Hi, university robotics groups keep asking us for a four-wheeled research robot that can patrol their corridors, lit or dark. We'd build about fifty a year. Each group bolts on its own equipment and repairs the thing itself, so leave room for that, and let a student change batteries without tools. It works on dry, level indoor floors, does at least 0.5 m/s and turns on the spot. Keep it within 600 mm wide, 700 long and 1,300 high, and under 40 kg so two people can lift it. It runs on 12 V for three hours and takes another 120 N on its deck.

It carries the group's laptop, open and running: base 330 x 250 x 28 mm, lid 258 high and 10 thick, 19 V supply, USB and a parallel port. The base itself must speak RS-232. The labs want a camera view from at least 0.8 m up, light to see by, and something that warns people it's coming. Anyone standing beside it must be able to stop it at 0.9 m or higher. It has to notice people, walls and glass doors ahead and to the sides, and feel a touch at either end.

The charging dock exists already. One column of sprung fingers stands 50 mm out of its face, at 139, 164, 189 and 214 mm above the floor, with 15 mm of give. The lower two supply 4 A at up to 15 V, the upper two the laptop's 19 V. The robot may arrive 100 mm off centre and should charge overnight. For making it, we have a general fabrication and machine shop with an assembly bench, plus the usual foundries, moulders, extruders, printers, platers, gear cutters, board houses and catalogue suppliers.

# The design

**What turning on the spot asks**

I take 31 kg as the design mass. With 120 N on the deck each wheel carries (304 + 120)/4 = 106 N. Straight driving on level floors is easy. Turning on the spot sizes the drive, because the tyres must scrub sideways.

Steered front wheels would avoid the scrub. But with a 400 mm wheelbase, about what 700 mm of length allows, and 35 degrees of lock, the turning radius is 400/tan 35 = 571 mm. That is no turn on the spot, so I fix the wheels and drive the two sides at different speeds.

Scrub torque falls as the wheelbase shortens against the track. I choose 220 mm tyres, a 270 mm wheelbase and a 400 mm track, which leaves 50 mm between the tyres of a side. At a friction of 0.8 each wheel needs 0.8 x 106 N x 135/241 x 0.11 m = 5.2 N m loaded, or 3.7 N m without the deck load. A 400 mm wheelbase would take 6.6 N m loaded.

**Four motors that don't fit face to face**

A 12 V gearmotor of 65.5:1 gives 3.4 N m at 3 A and runs free at 75 rpm. Through 20 and 28 teeth it gives 3.4 x 1.4 x 0.98 = 4.7 N m at the wheel, and 8.6 N m at the current limit. One motor a side would have to supply 7.5 N m even without the deck load, so there are two a side.

Each motor is 114 mm long without its shaft. Two on one axle line would use 228 of the 273 mm inside the body, while the inner bearing and the pulleys of each axle need 52 mm. So the motors lie beside the axles, staggered past each other, and drive by HTD 5M belts 15 mm wide. The right side is the left one turned half round.

A third belt ties the two axles of a side. When one wheel goes light, the other can use its torque, and one encoder a side is enough. On 34-tooth pulleys that belt needs 2 x 270 + 170 = 710 mm. The stock length is 720, so a toothed idler takes up the slack. The motors slide in slots to tension their own belts.

**Axles held square by machined parts**

Each 15 mm C45 axle runs in two 6002 bearings 54 mm apart, one in a milled inner plate and one in a bar outside the wall. A folded wall can't be trusted to align bearings, so turned stays join plate and bar. In a loaded turn the ground's side force of 70 N acts at 110 mm and the wheel load at 57.5 mm from the outer bearing. Together that is 13.8 N m, and 13.8/331 mm³ gives 42 MPa. At the end of the pulley keyseat, 8 mm further in, 11.8 N m on about 259 mm³ gives 46 MPa, before the belts' pull. A wheel that carries double on an uneven floor doubles that to about 90 MPa, still well below the steel's yield. But the axle turns, so fatigue at the notched keyseat, belts' pull included, has to be worked out before release.

The pneumatic tyres are the only suspension. Spun aluminium rim halves are held together by their own four studs, so the wheel comes off its hub without opening an inflated rim.

**A folded body with a battery drawer**

At fifty a year the body suits laser-cut and folded 5052 sheet, 1.6 mm thick, which needs no dedicated tool. The tub is 276 mm wide, and a 3 mm deck closes it. Plates and bars are milled from 6061. Clips, boxes and the battery bridge are printed in PA12.

Three 12 V, 7.2 Ah lead-acid batteries give 21.6 Ah, or 7.2 A for three hours at nominal capacity. They slide in from the rear under sprung bronze contacts. The door has a hand latch, and two acetal keys stop it from shutting on a battery that is in end for end. A foam pad presses the batteries forward with about 90 N. Their 7.2 kg push back with only 57 N at 0.8 g.

**Meeting the dock over the bumper**

Four 10 mm nickel-plated brass rods, 250 mm long, stand at the dock's heights on acetal posts. They reach 125 mm to each side of centre. Their fronts lie 42 mm behind the bumper pads, so the 50 mm fingers are pressed 8 mm at first touch and 11 mm with the pads fully in.

**Noticing first, touching second**

A light-based scanner can look through a glass door, so I use eight ultrasonic transducers, facing 10, 30, 50 and 90 degrees to each side.

Each bumper has five sprung pads over plunger switches, with 3 mm of travel. That senses a touch but does not cushion a crash: braking at 0.4 g from 0.62 m/s takes 49 mm. The sonar must slow the robot first. Nothing looks backward, so reversing has to be slow. The controller board therefore has to cap reversing, and driving toward anything the sonar reports close by, at 0.05 m/s, which isn't in the model yet: the switches trip 0.6 mm in and stopping takes 0.05²/(2 x 0.4 x 9.81) = 0.3 mm, which leaves 2.1 of the pads' 3 mm, or 0.04 s, for the controller to react. Sonar and pads must be tried together before the robot drives among people.

**A gantry that the labs can build on**

A single mast would stand in the laptop's way. Two uprights of 40 mm slotted profile stand 336 mm apart, 3 mm clear of the laptop at each side, and a beam joins them on top. The open slots take further equipment. The laptop sits at 430 mm, which keeps its mass low but makes the user stoop. Printed clips hold its lid.

The beam carries two headlamps, an amber beacon, the stop button and the camera. The button is pressed downward inside the wheels' footprint, so pressing it can't tip the robot.

A horizontal push at that height can. On the wheels alone it would take only 304 x 0.135/1.10 = 37 N along the robot and 55 N across it. I estimate the centre of mass at 0.3 m, to be tested. Stopping dead from top speed could then lift it 0.62²/(2 x 9.81) = 20 mm, and tipping forward takes 29 mm. A fifth of the weight, 61 N, is the usual push test for floor-standing equipment, so each bumper has two skids of 10 mm 6061 plate, welded under its ends and 10 mm off the floor. They bear 0.27 m from the middle along the robot and 0.285 m across it. Leaning onto them sideways by 10/(285 - 200) = 0.118 brings the centre of mass 0.118 x 0.3 = 0.035 m nearer and leaves 0.25 m against the 0.2 x 1.10 = 0.22 m needed. Along the robot 0.25 m is left too. The wide tyres lean about their shoulders, though, so the sideways margin must be recalculated.

About to tip, 35 kg and the deck load put (343 + 120)/2 = 232 N on each of two skids. The nearer bumper arm then takes 232 x (285 + 75)/150 = 557 N, 75 mm out from its first screw. That is 42 N m on 192 mm³, or 218 MPa, and 6061-T6 yields at about 240. Under a tenth is left on an estimated mass, so the arm must be thicker. The whole has to be proved by that push on the first robot, and door sills may catch the skids; the buyer must tell us their height.

**Power, boards and leads**

Each battery has its own fuse. The stop button opens the motor supply relay and disables both bridges. A controller board closes the speed loops and speaks RS-232. An interface board links the laptop's parallel port to the lamps and the base.

Gantry leads run along the profiles, partly in taped-on ducts with snap-on caps. Three leads, from the stop button, the interface board and the laptop's supply, enter the deck through grommets and plug in under a hatch above the fuses.

**Order of assembly and service**

The axles go into the tub with their outer bars. Pulleys and slack belts follow, and then the inner plates with the motors. Holes through the side wall let a straight driver reach the motor screws for tensioning. Tray and boards, nose, batteries, tail, sonar and wheels come next. Then the deck closes, the gantry goes up, its leads are plugged in and the hatch is shut. The laptop and outer covers come last.

**Check against the brief**

- Size: met. The structure is 580 x 622 x 1,141 mm, with the width taken across the skids. A looped USB lead stays within it.
- Mass under 40 kg: met by estimate. I design for 31 kg, but a tally by groups comes nearer 35, so the first robot must be weighed.
- Speed: met on level floor. 53.6 rpm, running free, on 220 mm tyres is 0.62 m/s. Rolling takes about 0.03 x 116 N x 0.11 m = 0.4 N m a wheel, or 0.3 A x 0.7 ohm = 0.2 V, which leaves about 0.56 m/s even at 11 V.
- Turning on the spot: met without deck load, 3.7 N m against 4.7 rated; at 35 kg it would take 4.2.
- 120 N on the deck: met for straight driving. A 100 mm strip of the deck sees (120 x 273/4)/150 = 55 MPa, a third of yield. A loaded turn needs 5.2 N m, or 5.7 at 35 kg, above rated and below the 8.6 peak, so it is a short-time duty; the motor maker must say for how long.
- Three hours on 12 V: to be tested. Away from the dock the laptop runs on its own battery. Lamps and beacon take 1.8 A of the 7.2 A, lead-acid gives less than nominal at this rate, and constant turning would shorten the run. The mean current must be added up before release.
- Dock: met for height, reach and 100 mm off centre. Overnight charging: 21.6/4 = 5.4 h plus the taper, to be tested.
- Battery change without tools: met.
- Laptop and its links: met by size and ports, but 19 V comes only from the dock. Whether its own battery lasts three hours has to be asked of the buyer.
- Camera and stop: met, lens at 921 mm and button at 1,106 mm. How far the robot coasts after a stop isn't shown and must be calculated.
- Light and warning: fitted; their effect in a dark corridor is to be tested.
- Sensing people, walls and glass: to be tested. Touch at both ends: met up to 0.05 m/s only, once the controller keeps to it, and only at the pads' height, 61 to 86 mm above the floor. The skids' ends stand 30 mm outside the pads and feel nothing, which stays open until wider end pads cover them.
- Room for equipment and repair: met by slots, screws and hatch, though changing a motor means taking off that side's wheels, the deck with its gantry, the sonar housing and the tray first.
- There is no brake, so the robot can't be parked on a slope.

design.py (build123d, millimetres) builds the pieces and their assembly, and ends with product, the parts list, where each made piece names the folder of its shop programs. Its other words: bodies: what moves as one, the first standing still; joins: how the copies of a body hold; joints: a tree, each at 0 in the pose drawn; stops: copies that meet at the end of a range; couples: gears, screws, belts and cables; followers: pushed along until they touch; rolls: how it runs on the floor; springs: their two ends; order: each copy with the way it comes from, and how far; show: about six seconds of the product at work; along: threaded on before the wire is fixed; carries: the load of its use; yearly: how many are made in a year; spec: the ratings, loads, sizes and flows of such a product; drives: what moves each axis; harnesses: wires and cables with their ends, holds and runs, cut to length. Part 1 of 4:

FILE: design.py
"""Four-wheeled skid-steer research robot with a gantry, a laptop and charging rods.

The nose points to -y and the robot's left to +x. The panels of the body share the robot's origin, on the floor between the wheels.
"""
import math
from collections import defaultdict

from build123d import *


# ---- Running gear
TYRE_D, TYRE_W, TYRE_WALL, TREAD_DEPTH, TREAD_BLOCKS = 220, 88, 7, 3, 48
TRACK, WHEELBASE = 400, 270
AXLE_Z, AXLE_Y = TYRE_D / 2, WHEELBASE / 2
BEAD_D, BEAD_W, RIM_D, RIM_LIP, RIM_T, RIM_BORE = 102, 68, 118, 5, 3, 26  # 4 inch bead seat
BEAD_GRIP, WHEEL_PCD, VALVE_D, VALVE_Z = 2.4, 56, 8, 14
RIM_STUD, RIM_STUD_L, RIM_STUD_PCD = 5, 15, 81  # flush studs that hold the rim halves together
HUB_X, HUB_D, HUB_FLANGE_D, HUB_FLANGE_T, HUB_PILOT = 151, 30, 70, 10, 7
HUB_FACE = TRACK / 2 - RIM_T - HUB_X
HUB_L = HUB_FACE + HUB_PILOT
AXLE_D, BEARING_D, BEARING_W, SHOULDER_D = 15, 32, 9, 27  # ball bearing 6002, outer seat k5, inner js5, bores N7
SEAT_D, SLIP_D, SEAT_BORE = AXLE_D + 0.006, AXLE_D - 0.03, BEARING_D - 0.02
COLLAR_D, COLLAR_W, SPACER_W, WAVE_SPRING_W = 20, 3, 4, 1
KEY_W, KEY_SINK, KEYWAY_R, HUB_KEY_L, PULLEY_KEY_L = 5, 3, 9.8, 20, 36  # DIN 6885 A
BAR_T, BAR_WEB, BAR_END, BAR_WAIST, BAR_NECK, BAR_SCREWS = 12, 8, 44, 28, 92, (200, 26)  # carries a side's two outer bearings
STAY_D, STAY_YS, STAY_PILOT_D, STAY_PILOTS = 20, (-26, 80), 10, (2, 5)  # pilots in the plate and in the bar

# ---- Belt drive, HTD 5M
PITCH, PITCH_LINE, GROOVE_R, GROOVE_DEPTH, GROOVE_FLANK, TOOTH_TIP_R = 5, 0.57, 1.6, 2.2, 6, 0.5
BELT_W, BELT_BACK, BELT_TOOTH = 15, 1.7, 2
MOTOR_TEETH, AXLE_TEETH, LINK_TEETH, IDLER_TEETH = 20, 28, 34, 20
LANE_W, CHEEK_W, CHEEK_D = 16, 1.6, 58
MOTOR_PULLEY_W, PULLEY_HUB_D, PULLEY_HUB_L, LEAD_IN = 18, 24, 8, 0.5
SHORT_SPAN, LONG_SPAN = 57.1, 109.8  # belts of 235 and 340 mm
MOTOR_YS = (-AXLE_Y + SHORT_SPAN, AXLE_Y - LONG_SPAN)
GEARHEAD_D, GEARHEAD_L, CAN_D, CAN_L, MOTOR_PCD, MOTOR_PILOT_D = 51, 36, 40, 78, 42, 16
SHAFT_D, SHAFT_L, SHAFT_STEP_D, MOTOR_SLIDE, MOTOR_RECESS, DRIVER_HOLE = 10, 35, 13, 4, 6, 8
MOTOR_KEY_W, MOTOR_KEY_L, MOTOR_KEY_SINK, MOTOR_KEYWAY_R, MOTOR_KEY_Z = 3, 20, 1.8, 6.4, 23  # DIN 6885 A
IDLER_W, IDLER_BORE, IDLER_SHOULDER, IDLER_STUD = 18, 12, 2, 11
IDLER_Y, IDLER_Z, IDLER_SLIDE = 80, 42, 14  # it takes up the 10 mm by which the 720 mm link belt is slack
PLATE_X, PLATE_T, PLATE_L, PLATE_SCREWS, PLATE_THREAD = 82, 10, 320, (-110, 0, 110), 10
OUTER_BEARING_X = HUB_X - SPACER_W - BEARING_W
CHEEK_XS = [OUTER_BEARING_X - COLLAR_W - CHEEK_W - k * (LANE_W + CHEEK_W) for k in range(3)]
LINK_X, PULLEY_X = CHEEK_XS[0] - LANE_W, CHEEK_XS[1] - LANE_W
MOTOR_X, MOTOR_PULLEY_X = PLATE_X + MOTOR_RECESS, PULLEY_X + (LANE_W - MOTOR_PULLEY_W) / 2
INNER_BEARING_X = CHEEK_XS[2] - SPACER_W - WAVE_SPRING_W - BEARING_W
AXLE_X, AXLE_THREAD = INNER_BEARING_X - 1.5, 14
AXLE_L = HUB_X + HUB_L - 1 - AXLE_X
PULLEY_KEY_X, HUB_KEY_X = CHEEK_XS[1] + CHEEK_W / 2, 176
KEYSEATS = [(PULLEY_KEY_X - AXLE_X, PULLEY_KEY_L), (HUB_KEY_X - AXLE_X, HUB_KEY_L)]

# ---- Body
SHEET, THICK_SHEET = 1.6, 2  # bent at an inside radius of one thickness
BODY_X, FLOOR_Z, SIDE_Y, DECK_Z, DECK_T = 138, 74, 168, 274, 3
INSIDE_X, INSIDE_Z, DECK_TOP = BODY_X - SHEET, FLOOR_Z + SHEET, DECK_Z + DECK_T
NOSE_X, NOSE_Y, TAIL_X, TAIL_Y, LEDGE_Z = 106, 224, 112, 208, 222.4
LIP, LIP_HOLE = 18, 10.5  # screwed flanges
LAP_Y, LAP_Z, LAP_SCREW_Y, LAP_SCREW_ZS = 146, 152, 156, (165, 207)
FOOT_XS, FOOT_SCREW_XS, LEAD_NOTCH = (22, 62), (-54, -30, 30, 54), (28, 11)
BOND_STUD = (-BODY_X, -45, 184)
LEDGE_SCREW_XS = (-60, 0, 60)
DECK_OUTLINE = [(45, -254), (105, -232), (162, -196), (190, -165), (190, 45), (160, 75), (160, 175), (104, 220), (45, 246)]
DECK_SCREWS = [(s * (BODY_X - LIP_HOLE), y) for s in (1, -1) for y in (-92, -10, 128)]
DECK_GROMMETS, TRAY_GROMMETS = [(-95, 8), (95, 8)], [(-42, -68), (42, -68)]
GROMMET_HOLE, GROMMET_BORE, GROMMET_D = 24, 20, 27
RIBBON_SLOT, RIBBON_SLOT_AT = (78, 16), (-25, -214)
HATCH, HATCH_COVER, HATCH_SCREWS, HATCH_Y = (132, 100), (162, 116), (148, 60), 6  # over the fuses and plugs
VENT_Z, VENT_D, VENT_PITCH = 153, 4, 6.5
SONAR_APEX, SONAR_FACET, SONAR_ANGLES, SONAR_END, SONAR_D = 248, 55, (10, 30, 50), 110, 38.4
SONAR_FLANGE_D, SONAR_DEPTH = 43, 7.3
SONAR_Z0 = LEDGE_Z + SHEET
SONAR_Z = (SONAR_Z0 + DECK_Z) / 2

# ---- Battery bay and boards
TRAY_Z, TRAY_X, TRAY_FRONT, TRAY_WALL = 142, 103, -160, 60
TRAY_TOP = TRAY_Z + SHEET
TRAY_SCREWS = [(s * (PLATE_X + PLATE_T / 2), y) for s in (1, -1) for y in PLATE_SCREWS[:2]]
BATTERY, BATTERY_PITCH, BATTERY_Y = (65, 151, 94), 68, 51
BATTERY_XS, BATTERY_TOP = [k * BATTERY_PITCH for k in (-1, 0, 1)], TRAY_TOP + BATTERY[2]
TERMINAL_X, TERMINAL_YS, TERMINAL_H, BLADE_W, BLADE_T = 22.5, (8, 22), 4.5, 6.35, 0.8  # Faston 250; makes differ from 3.5 to 6 high
DIVIDER_XS, DIVIDER_TABS, DIVIDER_TAB, TAB_PLAY = (-BATTERY_PITCH / 2, BATTERY_PITCH / 2), (75, 185), 16, 0.2
BRIDGE_GAP = 2  # over a 12 V 7.2 Ah case, whose height varies by 1 each way
BRIDGE_Y, BRIDGE_W, BRIDGE_H, BRIDGE_Z, BRIDGE_NOTCH, BRIDGE_POST = 112, 26, 18, BATTERY_TOP + BRIDGE_GAP, (12, 8), 16
BRIDGE_SCREWS = [(BRIDGE_Y + dy, BRIDGE_Z + 13) for dy in (-7, 7)]
BULKHEAD_X, BULKHEAD_TOP, BULKHEAD_SCREWS = 97, 234, [(-70, BATTERY_Y - LIP_HOLE), (70, BATTERY_Y - LIP_HOLE)]
CONTACT_T, CONTACT_W, CONTACT_Z, CONTACT_R, CONTACT_RIVETS, RIVET_D, RIVET_HOLE = 0.6, 14, 223, 4, (5, 14), 2.5, 2.6
CONTACT_REACH, CONTACT_SLOPES, CONTACT_LEAD_IN, CONTACT_PRELOAD = 25, (45, 30), 23, 3.5  # 6 N on the terminal
DOOR_X, DOOR_Z0, DOOR_Z1, DOOR_GAP, DOOR_SWING = 102, 136, 262, 0.6, 111
DOOR_STRIP, DOOR_BUFFER_T, DOOR_BUFFER_Z, DOOR_PAD_T, DOOR_PAD_Z = (180, 10), 4, 24, 6, 36  # near the hinge, which spares the latch
DOOR_KEY, DOOR_KEY_X, DOOR_KEY_Z, DOOR_KEY_SCREWS = (30, 8, 18), 37, BATTERY_TOP + 5.5 - DOOR_Z0, (-8, 8)
HINGE_L, HINGE_LEAF, HINGE_T, KNUCKLE_D, HINGE_SCREW_XS, HINGE_SCREW_Z = 180, 20, 1.5, 6, (-70, 0, 70), 14
LATCH_Z, LATCH_D, LATCH_L, LATCH_PLAY, CAM_W, CAM_T, CAM_REACH = 249, 10, 8, 0.4, 12, 3, 21
CAM_BACK = -LATCH_L - 0.1 - CAM_T
SWITCH_Z, JACK_Z = 250, 224
PCB_T, STANDOFF_L = 1.6, 10
BOARDS = {  # width, depth, and the spans of the four fixing holes
    "Motor board": (164, 84, 154, 74), "Controller board": (156, 66, 146, 56), "Battery board": (200, 60, 2 * BATTERY_PITCH, 36),
    "Sonar board": (100, 56, 90, 46), "Panel board": (90, 50, 80, 40), "Interface board": (130, 84, 120, 74), "Lamp board": (70, 90, 60, 80)}
MOTOR_BOARD_Y, CONTROLLER_Y, SONAR_BOARD_Y, PANEL_Y, BATTERY_BOARD_Z, BATTERY_HOLE_DROP = -10, -120, -166, 160, 214, 5
BOARD_PROPS = {"Motor board": [(-16, -7)], "Battery board": [(0, -18), (0, 18)]}  # further holes, beside the battery lead's sockets
BATTERY_SOCKETS, PEG_D, PEG_X, PEG_Y = {"Motor board": -7, "Battery board": -5}, 3, 8, 3.2  # Mega-Fit 2x2 headers and their pegs
SONAR_BUS = ["+5V", "GND", "SEL0", "SEL1", "SEL2", "PING", "ECHO", "PUMP", "GAIN_CS", "GAIN_STEP"]
PANEL_BUS = ["+5V", "GND", "TXD", "RXD", "RESET", "MOTORS", "STATUS", "CHARGE"]
HEAD_BUS = ["+12V", "GND", "LAMPS", "BEACON"]
LAPTOP_BUS = ["+19V", "LAPTOP_GND"]
PANEL_SOCKET, PANEL_BUTTONS, PANEL_LAMPS = (-17, 9), [(14, 10), (28, 10)], [(12, -5), (21, -5), (30, -5)]

# ---- Bumpers and charging rods
ARM, ARM_X, ARM_IN, ARM_SCREWS, ARM_PLAY = 12, 75, 100, (25, 90), 0.4  # square bars that reach into the body
BUMPER_Z, BUMPER_REACH, BUMPER_BACK, BUMPER_SWEEP, BUMPER_SKIRT = INSIDE_Z + ARM + THICK_SHEET, 69, 40, 8, 30
PAD_PITCH, PAD_L, PAD_H, PAD_DEPTH, PAD_T, PAD_Z, PAD_TRAVEL, PAD_PIN_X = 104, 100, 25, 11, 4, 73.5, 3, 42
PAD_WASHER = (3.2, 12, 1)  # bore, diameter, thickness; behind the skirt it keeps the pad from rolling
SOLE_T, SOLE_SHORT = 3, 5  # closes carrier and skirt into a channel
SKID_T, SKID_GAP, SKID_REACH, SKID_R = 10, 10, 83.3, 5  # from the last pad's middle out to x = 290
PAD_ROOM = PAD_TRAVEL + PAD_DEPTH - SHEET
SPRING_D, SPRING_WIRE, SPRING_COILS, SPRING_FREE = 6.4, 0.4, 6, 17
ROD_D, ROD_L, ROD_Y, ROD_PITCH, ROD_Z0, ROD_FLAT, ROD_THREAD = 10, 250, 264, 25, 139, 4, 6
ROD_ZS = [ROD_Z0 + k * ROD_PITCH for k in range(4)]
POST_X, POST_W, POST_DEPTH, POST_H, POST_R = 92, 25, 30, 131, 3
ROD_SPACER_D, ROD_SPACER_L = 8, ROD_Y - ROD_FLAT - NOSE_Y - POST_DEPTH
BUSH_D, BUSH_FLANGE_D, BUSH_FLANGE_T, BUSH_L = 8, 12, 2, 4

# ---- Gantry: 40 x 40 profile with 8 mm slots and an M8 core
PROFILE, SLOT_W, SLOT_LIP, CORE_D, CORE_SINK, CORE_SINK_D = 40, 8.2, 3, 6.8, 14, 14
GANTRY_X, GANTRY_Y, RAIL_FRONT, RAIL_BACK, BEAM_Z = 188, -28, -182, 52, 1004
GANTRY_IN, GANTRY_OUT = GANTRY_X - PROFILE / 2, GANTRY_X + PROFILE / 2
GANTRY_FRONT, GANTRY_BACK = GANTRY_Y - PROFILE / 2, GANTRY_Y + PROFILE / 2
RAIL_TOP, BEAM_TOP = DECK_TOP + PROFILE, BEAM_Z + PROFILE
RAIL_L, UPRIGHT_L, BEAM_L = RAIL_BACK - RAIL_FRONT, BEAM_Z - RAIL_TOP, 2 * GANTRY_OUT
RAIL_BOLTS, BEAM_BOLTS = [GANTRY_Y - RAIL_FRONT], [PROFILE / 2, BEAM_L - PROFILE / 2]
BRACKET_LEG, BRACKET_T, BRACKET_W, BRACKET_HOLE, BRACKET_YS = 30, 4, 28, 20, (-140, 28)
CORNER_LEGS, CORNER_HOLES, CORNER_T, CORNER_W, CORNER_BLEND = (75, 50), (55, 35), 8, 38, 12  # along the beam, down the upright
TIE_W, TIE_L, TIE_T, TIE_HOLES = 36, 190, 2, (20, 70, 170)
DUCT_W, DUCT_H, DUCT_WALL, DUCT_Z0, HEAD_DUCT_L, HEAD_DUCT_Z = 25, 16, 1.2, 362, 372, 1024
DUCT_X, SIDE_DUCT_L = GANTRY_X + DUCT_W / 2, BEAM_TOP - DUCT_Z0
CAP_GRIP = 0.15  # each leg of the cap and its wall of the duct spring apart by this much, 0.08 N a mm
SIDE_DUCT_HOLES, HEAD_DUCT_HOLES, DUCT_NOTCH, DUCT_SILL = [(-1, HEAD_DUCT_Z), (-1, 984), (-1, 912), (1, 468)], [103], 12, 4
CROSS_Z0, CROSS_Z1, CROSS_EAR, CROSS_SCREW_ZS = 320, 398, 34, (342, 364)
CROSS_LIP_HOLES, CROSS_NOTCH = range(90, 151, 20), (-87, 34, 34)  # middle, width, height
SHELF_Z, SHELF_FRONT, SHELF_BACK, SHELF_DROP, SHELF_SCREW_ZS = 428, -108, 131, 50, (390, 412)
FASTENER, FASTENER_X = (25, 180, 2), 145  # hook-and-loop strips under the laptop
LAPTOP_Z = SHELF_Z + FASTENER[2]
LAPTOP_W, LAPTOP_DEPTH, LAPTOP_H, LAPTOP_Y, LID_H, LID_T, LID_LEAN = 330, 250, 28, -122, 258, 10, 5
PARALLEL_X, SUPPLY_X, PORT_Z = 51, -98, 15
LAPTOP_HINGE_XS, LAPTOP_HINGE_H = (70, 140), 15
USB_A, HUB_PORT_Y, SERIAL_PORT_Y, MICROPHONE_Y, CAMERA_PORT_X = (12.5, 5.1), 66, 20, 34, -14
CLIP_UP, CLIP_H, CLIP_T, CLIP_FOOT_Z = 190, 28, 6, 586

# ---- Boxes: width, height, depth of the tray, depth of the lid
BOX_WALL, BOX_R, BOX_SCREW_IN, BOX_LID_GRIP, BOX_BOSS_H = 2.5, 5, 6, 3, 7
INTERFACE_BOX, INTERFACE_Y, INTERFACE_Z, INTERFACE_POSTS = (170, 104, 63, 5), -188, 375, [(x, z) for x in (-60, 60) for z in (342, 380)]
USER_PORT_X, PARALLEL_PORT_X, PARALLEL_SLOT = -42, 12, (44, 16, 29)  # width, from, to
LUG_XS, LUG = (-75, -5), (10, 24)  # on the interface lid, against the laptop's back
LID_RIB_XS, LID_RIB_Y, LID_RIB_T = (-48, -10, 30), 32, 2  # inside the interface lid
HEAD_BOX, HEAD_BOX_Y, HEAD_BOX_Z, HEAD_BOX_BRACKETS, HEAD_BOX_PAD = (104, 160, 63, 12), 35, 873, (-45, 45), 5
HEAD_BOX_X = GANTRY_IN - HEAD_BOX[0] / 2
BEACON_BOX, BEACON_D, BEACON_H, BEACON_SCREW_X = (106, 54, 51, 8), 84, 38, 28
STOP_BOX, STOP_X, STOP_Y, STOP_SCREW_X, STOP_TRAVEL = (66, 66, 26, 15), -155, -36, 11, 4
STOP_GLAND = Vector(-12, STOP_BOX[1] / 2, 14)
LAMP_D, LAMP_X, LAMP_H = 64, 89, 47
LAMP_STEM, LAMP_STUD = 39, 16  # from the lamp's axis to its M6 stud, and the stud's length
HANGER, YOKE_W, YOKE_DEPTH, YOKE_H, CAMERA_Z = (30, 30, 35), 44, 36, 60, 935
YOKE_TOP, YOKE_LIP, CAMERA_TILT, TILT_LOCK_R = BEAM_Z - HANGER[2], 5, 25, 11
RECEIVER, RECEIVER_X = (56, 30, 14), 160
USB_HUB, USB_HUB_AT = (48, 36, 14), (134, -177)

# ---- Standard parts
CLEAR, TAPPING_PILOT = {3: 3.4, 4: 4.5, 5: 5.5, 6: 6.6, 8: 9}, 2.3
WASHER_T, WAVE_WASHER_T = 1.6, 0.5
CLINCH = {3: (4.2, 6.3, 1.5), 4: (5.4, 7.9, 2), 6: (8.7, 11, 4)}  # hole, body, height
HEADS = {"ISO4762": {4: (7, 4, 3), 5: (8.5, 5, 4), 6: (10, 6, 5), 8: (13, 8, 6)}, "ISO7380": {3: (5.7, 1.65, 2), 4: (7.6, 2.2, 2.5), 6: (10.5, 3.3, 4)},
         "TAPPING": {2.9: (5.5, 2.4, 2)}}  # across, high, key

X, Y, Z = Vector(1, 0, 0), Vector(0, 1, 0), Vector(0, 0, 1)
CUT = Mode.SUBTRACT


# ======== Features

def frame(at, z=Z, x=None):
    return Plane(origin=at, x_dir=x, z_dir=z).location


def block(x0, x1, y0, y1, z0, z1, mode=Mode.ADD):
    with Locations(((x0 + x1) / 2, (y0 + y1) / 2, (z0 + z1) / 2)):
        Box(abs(x1 - x0), abs(y1 - y0), abs(z1 - z0), mode=mode)


def boss(points, way, d, length, mode=Mode.ADD):
    with Locations(*[frame(p, way) for p in points]):
        Cylinder(d / 2, length, align=(Align.CENTER, Align.CENTER, Align.MIN), mode=mode)


def drill(points, way, d, depth):
    boss(points, way, d, depth, CUT)


def circle_of(pcd, count, z=0, start=45):
    return [Vector(pcd / 2, 0, z).rotate(Axis.Z, start + 360 * k / count) for k in range(count)]


def corners_of(w, h, x=0, y=0):
    return [(x + i * w / 2, y + j * h / 2) for i in (-1, 1) for j in (-1, 1)]


def both_sides(half):
    return [*half, *[(-x, *rest) for x, *rest in half[::-1] if x]]


def outline(points):
    """A face within the corners (u, v); a third number rounds that corner."""
    path = []
    for before, corner, after in zip(points[-1:] + points[:-1], points, points[1:] + points[:1]):
        p = Vector(*corner[:2])
        a, b = (Vector(*before[:2]) - p).normalized(), (Vector(*after[:2]) - p).normalized()
        half, r = math.radians(a.get_angle(b)) / 2, corner[2] if len(corner) > 2 else 0
        path.append([p + a * (r / math.tan(half)), p + (a + b).normalized() * (r / math.sin(half) - r), p + b * (r / math.tan(half))] if r else [p])
    edges = []
    for here, onward in zip(path, path[1:] + path[:1]):
        edges += [Edge.make_three_point_arc(*here)] if len(here) > 1 else []
        edges += [Edge.make_line(here[-1], onward[0])] if (here[-1] - onward[0]).length > 1e-6 else []
    return Face(Wire(edges))


def prism(points, plane, start, end, mode=Mode.ADD):
    extrude(plane.offset(start) * outline(points), end - start, dir=plane.z_dir, mode=mode)


def turned(points, mode=Mode.ADD):
    """The corners (r, z) revolved about Z."""
    revolve(Plane.XZ * outline(points), Axis.Z, mode=mode)


def rounded(w, h, r, x=0, y=0):
    return [(x + i * w / 2, y + j * h / 2, r) for i, j in ((-1, -1), (1, -1), (1, 1), (-1, 1))]


def hexagon(flats):
    return [(p.X, p.Y) for p in circle_of(flats / math.cos(math.pi / 6), 6, start=0)]


def folded(line, t, r=None):
    """The section of a sheet that lies to the left of the line, with its bends."""
    r, points = r or t, [Vector(*p) for p in line]
    ways = [(b - a).normalized() for a, b in zip(points, points[1:])]
    right, left = [], []
    for p, a, b in zip(points, ways[:1] + ways, ways + ways[-1:]):
        q, turn = p + Z.cross(a + b) * (t / (1 + a.dot(b))), a.cross(b).Z
        radii = (0, 0) if abs(turn) < 1e-9 else (r + t, r) if turn > 0 else (r, r + t)
        right.append((p.X, p.Y, radii[0]))
        left.append((q.X, q.Y, radii[1]))
    return right + left[::-1]


def flange(middle, out, toward, width, leg, t=SHEET, relief=False):
    """A square flange whose outer corner runs through middle; the sheet comes along out and is bent toward."""
    plane = Plane(origin=middle, x_dir=out, z_dir=out.cross(toward))
    if relief:
        prism([(-2 * t - 1, 0), (1, 0), (1, t), (-2 * t - 1, t)], plane, -width / 2 - 2, width / 2 + 2, CUT)
    prism(folded([(-2 * t - 2, 0), (0, 0), (0, leg)], t), plane, -width / 2, width / 2)


MOTOR_SCREWS = circle_of(MOTOR_PCD, 4, start=0)  # between and beside the belts' runs


def motor_slot(d, x, y=0):
    return rounded(d + MOTOR_SLIDE, d, d / 2, x, y)


def side_frame(s):
    """A drive side, z outward and y up. The right side (s = -1) is the left one turned half round."""
    return frame((0, 0, AXLE_Z), s * X, s * Y)


# ======== Body

def make_tub():
    lip_x, lip_y = BODY_X - LIP, (-SONAR_END + 0.5, LAP_Y - 2)
    with BuildPart() as tub:
        prism(folded([(-BODY_X, DECK_Z), (-BODY_X, FLOOR_Z), (BODY_X, FLOOR_Z), (BODY_X, DECK_Z)], SHEET), Plane.XZ, -SIDE_Y, SIDE_Y)
        floor_x = BODY_X - 2 * SHEET - 1
        prism(both_sides([(NOSE_X, -NOSE_Y), (floor_x, -SIDE_Y - 5), (floor_x, SIDE_Y + 4), (TAIL_X, TAIL_Y)]), Plane.XY, FLOOR_Z, INSIDE_Z)
        block(-BODY_X, BODY_X, -SIDE_Y, lip_y[0], LEDGE_Z, DECK_Z, CUT)
        for s in (1, -1):
            flange((s * BODY_X, sum(lip_y) / 2 + 2, DECK_Z), Z, -s * X, lip_y[1] - lip_y[0] - 12, BODY_X - lip_x, relief=True)
        for side in (Plane(side_frame(s)) for s in (1, -1)):  # behind the wheels
            for points, d in (([(-AXLE_Y, 0), (AXLE_Y, 0)], SHOULDER_D), ([(y, 0) for y in STAY_YS], STAY_D + 1), (corners_of(*BAR_SCREWS), CLINCH[6][0])):
                drill([side.from_local_coords((*p, INSIDE_X)) for p in points], side.z_dir, d, SHEET)
            for slot in [motor_slot(DRIVER_HOLE, y + p.X, p.Y) for y in MOTOR_YS for p in MOTOR_SCREWS]:
                prism(slot, side, INSIDE_X, BODY_X, CUT)
            prism(rounded(CLEAR[6], CLEAR[6] + IDLER_SLIDE, CLEAR[6] / 2, IDLER_Y, IDLER_Z), side, INSIDE_X, BODY_X, CUT)
        drill([(-BODY_X, s * LAP_SCREW_Y, z) for s in (1, -1) for z in LAP_SCREW_ZS], X, CLEAR[4], 2 * BODY_X)
        drill([BOND_STUD], X, 4, SHEET)
        ends = [(x, y, FLOOR_Z) for x in FOOT_SCREW_XS for y in (LIP_HOLE - NOSE_Y, TAIL_Y - LIP_HOLE)]
        ends += [(s * ARM_X, y, FLOOR_Z) for s in (1, -1) for inward in ARM_SCREWS for y in (inward - NOSE_Y, NOSE_Y - inward)]
        drill(ends + [(s * (PLATE_X + PLATE_T / 2), y, FLOOR_Z) for s in (1, -1) for y in PLATE_SCREWS], Z, CLEAR[4], SHEET)
        drill([(x, y, DECK_Z) for x, y in DECK_SCREWS], -Z, CLINCH[4][0], SHEET)
    return tub.part


def end_panel(s, half, reach, top):
    """The wall of the nose (s = -1) or the tail (1), with its side laps, its feet and the notches for the bumper's arms and leads."""
    line = [(INSIDE_X, LAP_Y), (INSIDE_X, SIDE_Y + 1), (half, reach)]
    prism(folded([(s * x, s * y) for x, y in both_sides(line)], SHEET), Plane.XY, INSIDE_Z, top)
    corner = Vector(*line[1]) + (Vector(*line[2]) - Vector(*line[1])).normalized() * 3
    across = Z.cross(Vector(*line[2]) - Vector(*line[1])).normalized() * 6
    for side in (1, -1):
        notch = [corner - across, corner + across, Vector(INSIDE_X - 6, LAP_Y), Vector(INSIDE_X + 6, LAP_Y)]
        prism([(side * p.X, s * p.Y) for p in notch], Plane.XY, INSIDE_Z, LAP_Z, CUT)
        flange((side * sum(FOOT_XS) / 2, s * reach, INSIDE_Z), -Z, -s * Y, FOOT_XS[1] - FOOT_XS[0], LIP, relief=True)
        prism(rounded(ARM + 2 * ARM_PLAY, 2 * (ARM + ARM_PLAY), 0.5, side * ARM_X, INSIDE_Z), Plane.XZ, -reach, reach, CUT)
    drill([(-BODY_X, s * LAP_SCREW_Y, z) for z in LAP_SCREW_ZS], X, CLINCH[4][0], 2 * BODY_X)
    drill([(x, s * (reach - LIP_HOLE), INSIDE_Z) for x in FOOT_SCREW_XS], Z, CLINCH[4][0], SHEET)
    prism(rounded(LEAD_NOTCH[0], 2 * LEAD_NOTCH[1], 4, 0, INSIDE_Z), Plane.XZ, -reach, reach, CUT)


def facet(side, s, z):
    """The middle of a slanted face of the nose (s = -1) or the tail (1), z outward."""
    half, reach = (TAIL_X, TAIL_Y) if s > 0 else (NOSE_X, NOSE_Y)
    a, b = Vector(side * INSIDE_X, s * (SIDE_Y + 1), z), Vector(side * half, s * reach, z)
    return Plane(origin=(a + b) / 2, x_dir=Z, z_dir=(b - a).cross(Z) * side * s)


def make_nose():
    vents = [Vector(), *circle_of(2 * VENT_PITCH, 6, start=0), *circle_of(4 * VENT_PITCH, 12, start=0)]
    with BuildPart() as nose:
        end_panel(-1, NOSE_X, NOSE_Y, LEDGE_Z)
        flange((0, -NOSE_Y, LEDGE_Z), Z, Y, 140, LIP, relief=True)
        drill([(x, LIP_HOLE - NOSE_Y, LEDGE_Z) for x in LEDGE_SCREW_XS], -Z, CLINCH[4][0], SHEET)
        drill([(s * POST_X, -NOSE_Y, z) for s in (1, -1) for z in ROD_ZS], Y, BUSH_D + 0.2, SHEET)
        for face in (facet(side, -1, VENT_Z) for side in (1, -1)):
            drill([face.from_local_coords(p) for p in vents], -face.z_dir, VENT_D, SHEET)
    return nose.part


def tail_facet(z):
    return facet(1, 1, z)


def make_tail():
    with BuildPart() as tail:
        end_panel(1, TAIL_X, TAIL_Y, DECK_Z)
        flange((0, TAIL_Y, DECK_Z), Z, -Y, 2 * DOOR_X + 8, LIP, relief=True)  # takes the pull of the latch
        for s in (1, -1):  # its ends are mitred to clear the punch
            prism([(s * (DOOR_X + 4), TAIL_Y - 4), (s * (DOOR_X + 4), TAIL_Y - LIP), (s * (DOOR_X - 10), TAIL_Y - LIP)], Plane.XY, DECK_Z - SHEET, DECK_Z, CUT)
        prism(rounded(2 * DOOR_X, DOOR_Z1 - DOOR_Z0, 3, 0, (DOOR_Z0 + DOOR_Z1) / 2), Plane.XZ, -TAIL_Y, SHEET - TAIL_Y, CUT)
        drill([(x, TAIL_Y, DOOR_Z0 - HINGE_SCREW_Z) for x in HINGE_SCREW_XS], -Y, CLINCH[3][0], SHEET)
        prism(rounded(19.2, 12.9, 0), tail_facet(SWITCH_Z), -SHEET, 0, CUT)
        drill([tail_facet(JACK_Z).origin], -tail_facet(JACK_Z).z_dir, 8.2, SHEET)
    return tail.part


DOOR_KEY_HOLES = [(s * DOOR_KEY_X + x, DOOR_KEY_Z) for s in (1, -1) for x in DOOR_KEY_SCREWS]


def make_door():
    height = DOOR_Z1 - DOOR_Z0
    with BuildPart() as door:
        prism(rounded(2 * (DOOR_X - DOOR_GAP), height - 2 * DOOR_GAP, 3, 0, height / 2), Plane.XY, -SHEET, 0)
        drill([(x, HINGE_SCREW_Z) for x in HINGE_SCREW_XS], -Z, CLINCH[3][0], SHEET)
        drill(DOOR_KEY_HOLES, -Z, CLEAR[3], SHEET)
        drill([(0, LATCH_Z - DOOR_Z0)], -Z, LATCH_D + 0.2, SHEET)
    return door.part


def door_strip(t):
    with BuildPart() as strip:
        prism(rounded(*DOOR_STRIP, 2), Plane.XY, 0, t)
    return strip.part


def make_door_pad():  # sponge of 35 to 60 kPa: about 90 N on the batteries and 30 N at the latch
    return door_strip(DOOR_PAD_T)


def make_door_buffer():  # the batteries' solid rear stop
    return door_strip(DOOR_BUFFER_T)


DOOR_KEY_PILOT = 10


def make_door_key():  # meets the terminals of a battery that is in end for end, so that the door won't shut
    with BuildPart() as key:
        prism(rounded(*DOOR_KEY[:2], 0), Plane.XY, 0, DOOR_KEY[2])
        drill([(x, 0) for x in DOOR_KEY_SCREWS], Z, TAPPING_PILOT, DOOR_KEY_PILOT)
    return key.part


def sonar_corners():
    """The left half of the sonar ring, from its apex backward."""
    points = [Vector(0, -SONAR_APEX)]
    for angle in SONAR_ANGLES:
        way = X.rotate(Axis.Z, angle)
        points.append(points[-1] + way * ((BODY_X - points[-1].X) / way.X if angle == SONAR_ANGLES[-1] else SONAR_FACET))
    return [(p.X, p.Y) for p in points] + [(BODY_X, -SONAR_END)]


def sonar_line():
    return [(-x, y) for x, y in sonar_corners()[:0:-1]] + sonar_corners()


def sonar_faces():
    points = [Vector(x, y, SONAR_Z) for x, y in sonar_line()]
    return [Plane(origin=(a + b) / 2, x_dir=b - a, z_dir=(b - a).cross(Z)) for a, b in zip(points, points[1:])]


def make_sonar_ring():
    with BuildPart() as ring:
        prism(folded(sonar_line(), SHEET), Plane.XY, SONAR_Z0, DECK_Z)
        for face in sonar_faces():
            drill([face.origin], -face.z_dir, SONAR_D + 0.4, SHEET)
    return ring.part


def board_holes(name, x=0, y=0):
    drop = BATTERY_HOLE_DROP * (name == "Battery board")
    return [(x + u, y + v - drop) for u, v in corners_of(*BOARDS[name][2:]) + BOARD_PROPS.get(name, [])]


def make_sonar_floor():
    apex, first, second, third, end = sonar_corners()
    meets_nose = first[0] + (-NOSE_Y - first[1]) / math.tan(math.radians(SONAR_ANGLES[1]))
    with BuildPart() as floor:
        prism(both_sides([apex, first, (meets_nose, -NOSE_Y), (NOSE_X, -NOSE_Y), third, end, (116, -SONAR_END), (92, -134)]), Plane.XY, LEDGE_Z, SONAR_Z0)
        drill([(x, LIP_HOLE - NOSE_Y, LEDGE_Z) for x in LEDGE_SCREW_XS], Z, CLEAR[4], SHEET)
        drill([(x, y, LEDGE_Z) for x, y in board_holes("Sonar board", 0, SONAR_BOARD_Y)], Z, CLINCH[3][0], SHEET)
    return floor.part


def make_deck():
    under = lambda points, y0=0: [(x, y0 + y) for x, y in points]
    with BuildPart() as deck:
        prism([(x, y, 20) for x, y in both_sides(DECK_OUTLINE)], Plane.XY, 0, DECK_T)
        drill(DECK_SCREWS, Z, CLEAR[4], DECK_T)
        drill([(s * (GANTRY_IN - BRACKET_HOLE), y) for s in (1, -1) for y in BRACKET_YS], Z, CLINCH[6][0], DECK_T)
        drill(DECK_GROMMETS, Z, GROMMET_HOLE, DECK_T)
        prism(rounded(*RIBBON_SLOT, 4, *RIBBON_SLOT_AT), Plane.XY, 0, DECK_T, CUT)
        prism(rounded(*HATCH, 10, 0, HATCH_Y), Plane.XY, 0, DECK_T, CUT)
        drill(corners_of(*HATCH_SCREWS, 0, HATCH_Y), Z, CLINCH[4][0], DECK_T)
        # Control panel: nine-pin D-sub, two buttons and three lamps
        drill(board_holes("Panel board", 0, PANEL_Y), Z, CLINCH[3][0], DECK_T)
        prism(rounded(34, 18, 2, PANEL_SOCKET[0], PANEL_Y + PANEL_SOCKET[1]), Plane.XY, 0, DECK_T, CUT)
        drill(under(PANEL_BUTTONS, PANEL_Y), Z, 10, DECK_T)
        drill(under(PANEL_LAMPS, PANEL_Y), Z, 4, DECK_T)
    return deck.part


def make_hatch():
    with BuildPart() as hatch:
        prism(rounded(*HATCH_COVER, 8), Plane.XY, 0, THICK_SHEET)
        drill(corners_of(*HATCH_SCREWS), Z, CLEAR[4], THICK_SHEET)
    return hatch.part


def tray_standoffs():
    return board_holes("Motor board", 0, MOTOR_BOARD_Y) + board_holes("Controller board", 0, CONTROLLER_Y)


def make_tray():
    ear = BRIDGE_Z + BRIDGE_H + 1 - TRAY_Z
    with BuildPart() as tray:
        prism(folded([(-TRAY_X, ear), (-TRAY_X, 0), (TRAY_X, 0), (TRAY_X, ear)], SHEET), Plane.XZ, SHEET - TAIL_Y, LIP - BATTERY_Y)
        for s, far in ((-1, 0), (1, TAIL_Y)):  # the walls are low but for an ear that carries the bridge
            top = BRIDGE_Y + s * BRIDGE_W / 2
            prism([(top, ear), (top + s * 15, TRAY_WALL, 6), (far, TRAY_WALL), (far, ear)], Plane.YZ, -TRAY_X, TRAY_X, CUT)
        edge = PLATE_X + PLATE_T
        prism(both_sides([(edge, TRAY_FRONT, 4), (edge, BATTERY_Y, 0)]), Plane.XY, 0, SHEET)
        for x in DIVIDER_XS:
            for y in DIVIDER_TABS:
                prism(rounded(SHEET + TAB_PLAY, DIVIDER_TAB + TAB_PLAY, 0, x, y), Plane.XY, 0, SHEET, CUT)
        drill([(-TRAY_X, y, z - TRAY_Z) for y, z in BRIDGE_SCREWS], X, CLEAR[3], 2 * TRAY_X)
        drill(TRAY_SCREWS, Z, CLEAR[4], SHEET)
        drill(BULKHEAD_SCREWS, Z, CLINCH[4][0], SHEET)
        drill(tray_standoffs(), Z, CLINCH[3][0], SHEET)
        drill(TRAY_GROMMETS, Z, GROMMET_HOLE, SHEET)
    return tray.part


def make_divider():  # gives each battery a lane under its own two contacts; its tabs stand in tray and bridge
    high, back, half = BATTERY[2] - 4, TAIL_Y - SHEET - DOOR_PAD_T - 2, DIVIDER_TAB / 2
    top = BRIDGE_Z + BRIDGE_NOTCH[1] - TRAY_TOP - TAB_PLAY
    feet = [corner for y in DIVIDER_TABS for corner in ((y - half, 0), (y - half, -SHEET), (y + half, -SHEET), (y + half, 0))]
    head = [(BRIDGE_Y + half, high), (BRIDGE_Y + half, top, 1), (BRIDGE_Y - half, top, 1), (BRIDGE_Y - half, high)]
    with BuildPart() as divider:
        prism([(BATTERY_Y + 1, 0), *feet, (back, 0), (back, 25, 10), (BRIDGE_Y + 30, high, 10), *head, (BATTERY_Y + 1, high - 20, 5)], Plane.YZ, -SHEET / 2, SHEET / 2)
    return divider.part


def make_battery_bridge():  # holds the batteries down and lets their terminals pass; its posts end under the deck
    half, inside, (notch, deep) = BRIDGE_W / 2, TRAY_X - SHEET, BRIDGE_NOTCH
    with BuildPart() as bridge:
        prism([(-half, 0), (half - 8, 0), (half, 3), (half, BRIDGE_H), (-half, BRIDGE_H)], Plane.YZ, -inside, inside)
        for x in BATTERY_XS[::2]:
            prism(rounded(BRIDGE_POST, BRIDGE_POST, 3, x), Plane.XY, BRIDGE_H, DECK_Z - BRIDGE_Z - 0.5)
        for x in CONTACT_XS:
            prism(rounded(notch, 2 * deep, 2, x), Plane.XZ, -half, half, CUT)
        for x in DIVIDER_XS:
            prism(rounded(SHEET + 2 * TAB_PLAY, DIVIDER_TAB + 2 * TAB_PLAY, 0, x), Plane.XY, 0, deep, CUT)
        for s in (1, -1):
            drill([(s * inside, y - BRIDGE_Y, z - BRIDGE_Z) for y, z in BRIDGE_SCREWS], -s * X, TAPPING_PILOT, 10)
    return bridge.part


def make_bulkhead():
    with BuildPart() as bulkhead:
        prism(folded([(-LIP, 0), (0, 0), (0, BULKHEAD_TOP - TRAY_TOP)], SHEET), Plane.YZ, -BULKHEAD_X, BULKHEAD_X)
        drill([(x, -LIP_HOLE) for x, _ in BULKHEAD_SCREWS], Z, CLEAR[4], SHEET)
        drill([(x, 0, z) for x, z in board_holes("Battery board", 0, BATTERY_BOARD_Z - TRAY_TOP)], -Y, CLINCH[3][0], SHEET)
    return bulkhead.part


def contact_line():
    """The strip's rear face (y, z): up the board, over a neck, down onto the terminal, and up to lead the battery in."""
    down, up = (math.radians(slope) for slope in CONTACT_SLOPES)
    under_bend = (CONTACT_R + CONTACT_T) * (math.cos((down - up) / 2) / math.cos((down + up) / 2) - 1)
    low = BATTERY_TOP + TERMINAL_H - CONTACT_Z - under_bend
    neck = low + (CONTACT_REACH - CONTACT_T) * math.tan(down)
    return [(CONTACT_T, 0), (CONTACT_T, neck), (CONTACT_REACH, low), (CONTACT_REACH + CONTACT_LEAD_IN * math.cos(up), low + CONTACT_LEAD_IN * math.sin(up))]


def make_battery_contact():  # two rivets hold it flat on the battery board; solder only carries the current
    with BuildPart() as contact:
        prism(folded(contact_line(), CONTACT_T, CONTACT_R), Plane.YZ, -CONTACT_W / 2, CONTACT_W / 2)
        drill([(0, 0, z) for z in CONTACT_RIVETS], Y, RIVET_HOLE, CONTACT_T)
    return contact.part


CONTACT_XS = [x + s * TERMINAL_X for x in BATTERY_XS for s in (1, -1)]  # plus, minus of each battery
CONTACT_HOLES = [(x, CONTACT_Z + z - BATTERY_BOARD_Z) for x in CONTACT_XS for z in CONTACT_RIVETS]


def bare_board(name, *holes):
    with BuildPart() as board:
        prism(rounded(*BOARDS[name][:2], 0), Plane.XY, 0, PCB_T)
        for points, d in [(board_holes(name), 3.2), *holes]:
            drill(points, Z, d, PCB_T)
    return board.part


def peg_holes(name, side):
    return [(s * PEG_X, BATTERY_SOCKETS[name] + side * PEG_Y) for s in (1, -1)], PEG_D


def make_motor_board():
    return bare_board("Motor board", peg_holes("Motor board", -1))


def make_controller_board():
    return bare_board("Controller board")


def make_battery_board():
    return bare_board("Battery board", peg_holes("Battery board", 1), (CONTACT_HOLES, RIVET_HOLE))


def make_sonar_board():
    return bare_board("Sonar board")


def make_panel_board():
    return bare_board("Panel board")


def make_interface_board():
    return bare_board("Interface board")


def make_lamp_board():
    return bare_board("Lamp board")


# ======== Drive

def seat_mouths(z):
    return [e for e in edges().filter_by(GeomType.CIRCLE) if abs(e.radius - SEAT_BORE / 2) < 0.01 and abs(e.arc_center.Z - z) < 0.01]


def make_drive_plate():
    low, high = INSIDE_Z - AXLE_Z, TRAY_Z - AXLE_Z
    with BuildPart() as plate:
        block(-PLATE_L / 2, PLATE_L / 2, low, high, 0, PLATE_T)
        drill([(s * AXLE_Y, 0) for s in (1, -1)], Z, SHOULDER_D, PLATE_T)
        drill([(s * AXLE_Y, 0, INNER_BEARING_X - PLATE_X) for s in (1, -1)], Z, SEAT_BORE, PLATE_T)
        for y in MOTOR_YS:
            prism(motor_slot(GEARHEAD_D + 1, y), Plane.XY, 0, MOTOR_RECESS, CUT)
            prism(motor_slot(MOTOR_PILOT_D + 0.2, y), Plane.XY, 0, PLATE_T, CUT)
            for p in MOTOR_SCREWS:
                prism(motor_slot(CLEAR[4], y + p.X, p.Y), Plane.XY, 0, PLATE_T, CUT)
        drill([(y, 0, PLATE_T) for y in STAY_YS], -Z, STAY_PILOT_D, STAY_PILOTS[0])
        drill([(y, 0) for y in STAY_YS], Z, 5, PLATE_T)
        drill([(x, low, PLATE_T / 2) for x in PLATE_SCREWS], Y, 4, PLATE_THREAD)
        drill([(x, high, PLATE_T / 2) for x in PLATE_SCREWS], -Y, 4, PLATE_THREAD)
        chamfer(seat_mouths(PLATE_T), 0.4)
    return plate.part


def bar_outline():
    end, waist = BAR_END / 2, BAR_WAIST / 2
    quarter = [(BAR_NECK - end + waist, waist, 6), (BAR_NECK, end, 6), (AXLE_Y + end, end, end)]
    return both_sides([(x, -y, r) for x, y, r in quarter] + quarter[::-1])


BAR_RELIEF, BAR_SLOTS = AXLE_Y - BAR_END / 2, [y + s * MOTOR_PCD / 2 for y in MOTOR_YS for s in (-1, 1)]


def make_bearing_bar():
    """It lies on the outside of the tub, whose wall shuts the bearings in. Its middle is thinned to clear the tyres."""
    with BuildPart() as bar:
        prism(bar_outline(), Plane.XY, 0, BAR_T)
        block(-BAR_RELIEF, BAR_RELIEF, -BAR_END, BAR_END, BAR_WEB, BAR_T, CUT)
        drill([(s * AXLE_Y, 0) for s in (1, -1)], Z, SHOULDER_D, BAR_T)
        drill([(s * AXLE_Y, 0) for s in (1, -1)], Z, SEAT_BORE, BEARING_W)
        drill([(y, 0) for y in STAY_YS], Z, STAY_PILOT_D, STAY_PILOTS[1] + LEAD_IN)
        drill([(y, 0) for y in STAY_YS], Z, CLEAR[5], BAR_WEB)
        drill(corners_of(*BAR_SCREWS), Z, CLEAR[6], BAR_WEB)
        for y in BAR_SLOTS:
            prism(motor_slot(DRIVER_HOLE, y), Plane.XY, 0, BAR_WEB, CUT)
        chamfer(seat_mouths(0), 0.4)
    return bar.part


STAY_L = BODY_X - PLATE_X - PLATE_T


def stay_ends():
    """From each tip to its shoulder: the pilot that slides into the plate, and the one that is pressed into the bar."""
    pilot = lambda r, shoulder, way, length: [(r - 0.3, shoulder + way * length), (r, shoulder + way * (length - 0.3)), (r, shoulder)]
    return pilot(STAY_PILOT_D / 2 - 0.02, 0, -1, STAY_PILOTS[0] - 0.2), pilot(STAY_PILOT_D / 2 + 0.015, STAY_L, 1, STAY_PILOTS[1])


def make_drive_stay():
    """Two of them hold bar and plate square and in line, whatever the tub's folds do."""
    inner, outer = stay_ends()
    with BuildPart() as stay:
        turned([(CLEAR[5] / 2, inner[0][1]), *inner, (STAY_D / 2, 0), (STAY_D / 2, STAY_L), *outer[::-1], (CLEAR[5] / 2, outer[0][1])])
    return stay.part


def axle_stations():
    """Along the axle: the collar's inner side, and both sides of the outer bearing."""
    return [x - AXLE_X for x in (OUTER_BEARING_X - COLLAR_W, OUTER_BEARING_X, OUTER_BEARING_X + BEARING_W)]


def make_axle():
    """The outer bearing locates it. It floats in the inner one, where a wave spring keeps the pulleys against the collar."""
    collar, shoulder, seat_end = axle_stations()
    inner, seat, slip = AXLE_D / 2, SEAT_D / 2, SLIP_D / 2
    with BuildPart() as axle:
        turned([(0, 0), (inner - 1, 0), (inner, 1.5), (inner, collar), (COLLAR_D / 2, collar), (COLLAR_D / 2, shoulder), (seat, shoulder),
                (seat, seat_end), (slip, seat_end + 1), (slip, AXLE_L - 0.5), (slip - 0.5, AXLE_L), (0, AXLE_L)])
        for z, length in KEYSEATS:
            prism(rounded(KEY_W, length, KEY_W / 2, 0, z), Plane.YZ, AXLE_D / 2 - KEY_SINK, AXLE_D, CUT)
        drill([(0, 0, AXLE_L)], -Z, 6, AXLE_THREAD)
    return axle.part


def ring(bore, d, length):
    with BuildPart() as piece:
        boss([(0, 0)], Z, d, length)
        drill([(0, 0)], Z, bore, length)
    return piece.part


SPACER_BORE, PULLEY_BORE = 15.2, AXLE_D + 0.02


def make_axle_spacer():
    return ring(SPACER_BORE, COLLAR_D, SPACER_W)


def tip_radius(teeth):
    return teeth * PITCH / (2 * math.pi) - PITCH_LINE


def toothed_section(teeth):
    """Stock HTD 5M pulley bar: round-bottomed grooves whose flanks open toward rounded tips."""
    tip, flank = tip_radius(teeth), math.radians(GROOVE_FLANK)
    apex = tip - GROOVE_DEPTH + GROOVE_R - GROOVE_R / math.sin(flank)
    mouth = GROOVE_FLANK - math.degrees(math.asin(apex * math.sin(flank) / tip))
    groove = [(tip, -mouth, TOOTH_TIP_R), (apex, 0, GROOVE_R), (tip, mouth, TOOTH_TIP_R)]
    return [(*tuple(X.rotate(Axis.Z, angle + 360 * k / teeth) * out)[:2], r) for k in range(teeth) for out, angle, r in groove]


def keyed_bore(d, length, key, reach):
    r = d / 2
    turned([(0, 0), (r + LEAD_IN, 0), (r, LEAD_IN), (r, length - LEAD_IN), (r + LEAD_IN, length), (0, length)], CUT)
    block(0, reach, -key / 2, key / 2, 0, length, CUT)


KEYWAY_W, MOTOR_KEYWAY_W = KEY_W + 0.02, MOTOR_KEY_W + 0.02


def keyed_pulley(teeth):
    with BuildPart() as pulley:
        prism(toothed_section(teeth), Plane.XY, 0, LANE_W)
        keyed_bore(PULLEY_BORE, LANE_W, KEYWAY_W, KEYWAY_R)
    return pulley.part


def make_axle_pulley():
    return keyed_pulley(AXLE_TEETH)


def make_link_pulley():
    return keyed_pulley(LINK_TEETH)


def make_pulley_cheek():
    with BuildPart() as cheek:
        boss([(0, 0)], Z, CHEEK_D, CHEEK_W)
        drill([(0, 0)], Z, SPACER_BORE, CHEEK_W)
        block(0, KEYWAY_R, -KEY_W / 2 - 0.1, KEY_W / 2 + 0.1, 0, CHEEK_W, CUT)
    return cheek.part


MOTOR_PULLEY_L, SET_SCREW_Z = MOTOR_PULLEY_W + PULLEY_HUB_L, MOTOR_PULLEY_W + PULLEY_HUB_L / 2


def make_motor_pulley():
    """The key carries the torque; the set screw only keeps it against the shaft's shoulder."""
    with BuildPart() as pulley:
        prism(toothed_section(MOTOR_TEETH), Plane.XY, 0, MOTOR_PULLEY_W)
        boss([(0, 0, MOTOR_PULLEY_W)], Z, PULLEY_HUB_D, PULLEY_HUB_L)
        keyed_bore(SHAFT_D, MOTOR_PULLEY_L, MOTOR_KEYWAY_W, MOTOR_KEYWAY_R)
        drill([(0, 0, SET_SCREW_Z)], Y, 4, PULLEY_HUB_D / 2)
    return pulley.part


def belt(wheels):
    """A toothed belt round the wheels (x, y, radius), anticlockwise. Teeth in mesh are left out"""
    def loop(grow):
        spans, edges = [], []
        for (*a, ra), (*b, rb) in zip(wheels, wheels[1:] + wheels[:1]):
            a, b = Vector(*a), Vector(*b)
            out = (b - a).normalized().rotate(Axis.Z, -math.degrees(math.acos((ra - rb) / (b - a).length)))
            spans.append((a + out * (ra + grow), b + out * (rb + grow)))
        for (a, b), (onward, _) in zip(spans, spans[1:] + spans[:1]):
            edges += [Edge.make_line(a, b), Edge.make_tangent_arc(b, b - a, onward)]
        return spans, Face(Wire(edges))

    spans, inside = loop(0)
    tooth = outline([(-1.5, -0.5), (1.5, -0.5), (1, BELT_TOOTH), (-1, BELT_TOOTH)])
    teeth = [frame(a + (b - a).normalized() * k * PITCH, Z, b - a) * tooth for a, b in spans for k in range(3, int((b - a).length / PITCH) - 1)]
    with BuildPart() as piece:
        extrude(loop(BELT_BACK)[1], BELT_W, dir=Z)
        extrude(inside, BELT_W, dir=Z, mode=CUT)
        extrude(teeth, BELT_W, dir=Z)
    return piece.part


def make_short_belt():
    return belt([(-AXLE_Y, 0, tip_radius(AXLE_TEETH)), (MOTOR_YS[0], 0, tip_radius(MOTOR_TEETH))])


def make_long_belt():
    return belt([(MOTOR_YS[1], 0, tip_radius(MOTOR_TEETH)), (AXLE_Y, 0, tip_radius(AXLE_TEETH))])


def make_link_belt():
    return belt([(-AXLE_Y, 0, tip_radius(LINK_TEETH)), (AXLE_Y, 0, tip_radius(LINK_TEETH)), (IDLER_Y, IDLER_Z, tip_radius(IDLER_TEETH))])

def make_idler_stud():
    """Its origin is on the shoulder; a key in its end holds it while the nut is tightened."""
    r, far = IDLER_BORE / 2, -IDLER_SHOULDER - IDLER_W
    with BuildPart() as stud:
        turned([(0, IDLER_STUD), (3, IDLER_STUD), (3, 0), (r + 3, 0), (r + 3, -IDLER_SHOULDER), (r, -IDLER_SHOULDER), (r, far), (r + 2, far), (r + 2, far - 1), (0, far - 1)])
        prism(hexagon(3), Plane.XY, IDLER_STUD - 3, IDLER_STUD, CUT)
    return stud.part


def make_idler_roller():
    with BuildPart() as roller:
        prism(toothed_section(IDLER_TEETH), Plane.XY, 0, IDLER_W)
        drill([(0, 0)], Z, IDLER_BORE + 0.05, IDLER_W)
    return roller.part


def make_gearmotor():  # motor and spur gearhead are one piece
    with BuildPart() as motor:
        turned([(0, -GEARHEAD_L - CAN_L), (CAN_D / 2, -GEARHEAD_L - CAN_L, 2), (CAN_D / 2, -GEARHEAD_L), (GEARHEAD_D / 2, -GEARHEAD_L, 1), (GEARHEAD_D / 2, 0),
                (MOTOR_PILOT_D / 2, 0), (MOTOR_PILOT_D / 2, 3), (0, 3)])
        drill([(0, 0, 3)], -Z, SHAFT_STEP_D, 23)
        drill(MOTOR_SCREWS, -Z, 4, 8)
    return motor.part


def make_motor_shaft():
    with BuildPart() as shaft:
        boss([(0, 0, -20)], Z, SHAFT_STEP_D - 0.02, MOTOR_PULLEY_X - MOTOR_X + 20)
        boss([(0, 0)], Z, SHAFT_D - 0.02, SHAFT_L)
        chamfer(shaft.edges().group_by(Axis.Z)[-1], LEAD_IN)
        prism(rounded(MOTOR_KEY_W, MOTOR_KEY_L, MOTOR_KEY_W / 2, 0, MOTOR_KEY_Z), Plane.YZ, SHAFT_D / 2 - MOTOR_KEY_SINK, SHAFT_D, CUT)
    return shaft.part


def make_encoder():  # 500 lines; the front motors come with it fitted
    with BuildPart() as encoder:
        prism([(-15, -15, 14), (26, -15, 2), (26, 15, 2), (-15, 15, 14)], Plane.XY, -16, 0)
    return encoder.part


def make_key(w, length):
    with BuildPart() as key:
        prism(rounded(w, length, w / 2), Plane.YZ, 0, w)
    return key.part


# ======== Wheels

def hub_profile():
    back, pilot = HUB_FACE - HUB_FLANGE_T, RIM_BORE / 2 - 0.2
    return [(HUB_D / 2 - 0.5, 0), (HUB_D / 2, 0.5), (HUB_D / 2, back - 3), (HUB_D / 2 + 3, back), (HUB_FLANGE_D / 2, back), (HUB_FLANGE_D / 2, HUB_FACE),
            (pilot, HUB_FACE), (pilot, HUB_L - 0.5), (pilot - 0.5, HUB_L)]


def make_hub():
    with BuildPart() as hub:
        turned([*hub_profile(), (AXLE_D / 2, HUB_L), (AXLE_D / 2, 0.5), (AXLE_D / 2 + 0.5, 0)])
        block(0, KEYWAY_R, -KEY_W / 2, KEY_W / 2, 0, HUB_L, CUT)
        drill(circle_of(WHEEL_PCD, 4, HUB_FACE), -Z, 6, HUB_FLANGE_T)
    return hub.part


HUB_WASHER_T = 3


def make_hub_washer():
    return ring(CLEAR[6], 24, HUB_WASHER_T)


RIM_LINE = [(RIM_BORE / 2, 0), (BEAD_D / 2, 0), (BEAD_D / 2, BEAD_W / 2), (RIM_D / 2, BEAD_W / 2 + RIM_LIP)]
RIM_BEND, RIM_STUDS = 3, circle_of(RIM_STUD_PCD, 4, start=0)


def rim_half():
    turned(folded(RIM_LINE, RIM_T, RIM_BEND))
    drill(circle_of(WHEEL_PCD, 4), Z, CLEAR[6], RIM_T)


def make_inner_rim():
    with BuildPart() as rim:
        rim_half()
        drill(RIM_STUDS, Z, CLEAR[RIM_STUD], RIM_T)
    return rim.part


def make_outer_rim():
    with BuildPart() as rim:
        rim_half()
        drill(RIM_STUDS, Z, RIM_STUD, RIM_T)
        drill([(0, 0, VALVE_Z)], X, VALVE_D, BEAD_D)
    return rim.part


def make_tyre():  # casing and tube are one piece
    bead, top, side, wall = (BEAD_D - BEAD_GRIP) / 2, TYRE_D / 2, TYRE_W / 2, TYRE_WALL
    casing = [(bead, BEAD_W / 2, RIM_BEND), (*RIM_LINE[-1], 0), (74, side + 1, 30), (top - 3, side - 2, 16), (top, 12, 80)]
    room = [(bead + 3, BEAD_W / 2 - wall, 4), (76, side - wall, 20), (top - wall - 3, side - wall - 3, 14)]
    whole = lambda half: [*half, *[(r, -z, round_) for r, z, round_ in half[::-1]]]
    root = [(top - TREAD_DEPTH, 0), (top - TREAD_DEPTH, 14), (top - 5, 30), (top - 10, side - 6), (top - 19, side - 2), (top - 19, side + 2), (top + 2, side + 2), (top + 2, 0)]
    with BuildPart() as tyre:
        turned(whole(casing))
        turned(whole(room), CUT)
        for z, sink in ((-22, 1), (-7.5, 0), (7.5, 0), (22, 1)):
            turned(rounded(10, 3, 0, top - TREAD_DEPTH - 0.3 - sink + 5, z), CUT)
        sipe = Plane.XZ.offset(-1.25) * outline(root[1:-1] + [(r, -z) for r, z in root[-2:0:-1]])
        extrude([Rot(0, 0, 360 * (k + 0.5) / TREAD_BLOCKS) * Pos(0, -1.25) * sipe for k in range(TREAD_BLOCKS)], 1.25, both=True, mode=CUT)
    return tyre.part


def make_valve():
    with BuildPart() as valve:
        boss([(0, 0)], Z, VALVE_D, RIM_T)
        boss([(0, 0, RIM_T + 0.4)], Z, VALVE_D + 2, 2)
        boss([(0, 0)], Z, 6, 13)
        boss([(0, 0, 10)], X, 5.5, 12)
        boss([(9, 0, 10)], X, 9, 11)
    return valve.part


# ======== Bumpers and charging rods

def pad_faces():
    """The five pads' places on a bumper's skirt, z outward and y up. A bumper's origin is on the floor, as far from the wheels as the nose's face."""
    swept = Vector(1.5 * PAD_PITCH, -BUMPER_REACH, PAD_Z) + X.rotate(Axis.Z, BUMPER_SWEEP) * (PAD_PITCH / 2)
    middles = [Vector(-swept.X, swept.Y, PAD_Z), *[Vector(k * PAD_PITCH, -BUMPER_REACH, PAD_Z) for k in (-1, 0, 1)], swept]
    return [Plane(origin=p, x_dir=X.rotate(Axis.Z, a), z_dir=(-Y).rotate(Axis.Z, a)) for p, a in zip(middles, (-BUMPER_SWEEP, 0, 0, 0, BUMPER_SWEEP))]


def skirt_corners():
    """The left knee and the left tip of a bumper's skirt."""
    tip = pad_faces()[-1].from_local_coords((PAD_L / 2, 0, 0))
    return [(1.5 * PAD_PITCH, -BUMPER_REACH), (tip.X, tip.Y)]


def carrier(reach):
    """A bumper's top plate, which runs back to the body's end face."""
    knee, tip = skirt_corners()
    with BuildPart() as plate:
        half = [knee, tip, (tip[0] - 2, -BUMPER_BACK, 6), (BODY_X, -BUMPER_BACK, 6), (NOSE_X + 4, NOSE_Y - reach - 0.5, 6)]
        prism(both_sides(half), Plane.XY, BUMPER_Z - THICK_SHEET, BUMPER_Z)
        drill([(0, 16 - BUMPER_REACH, BUMPER_Z)], -Z, 12, THICK_SHEET)
    return plate.part
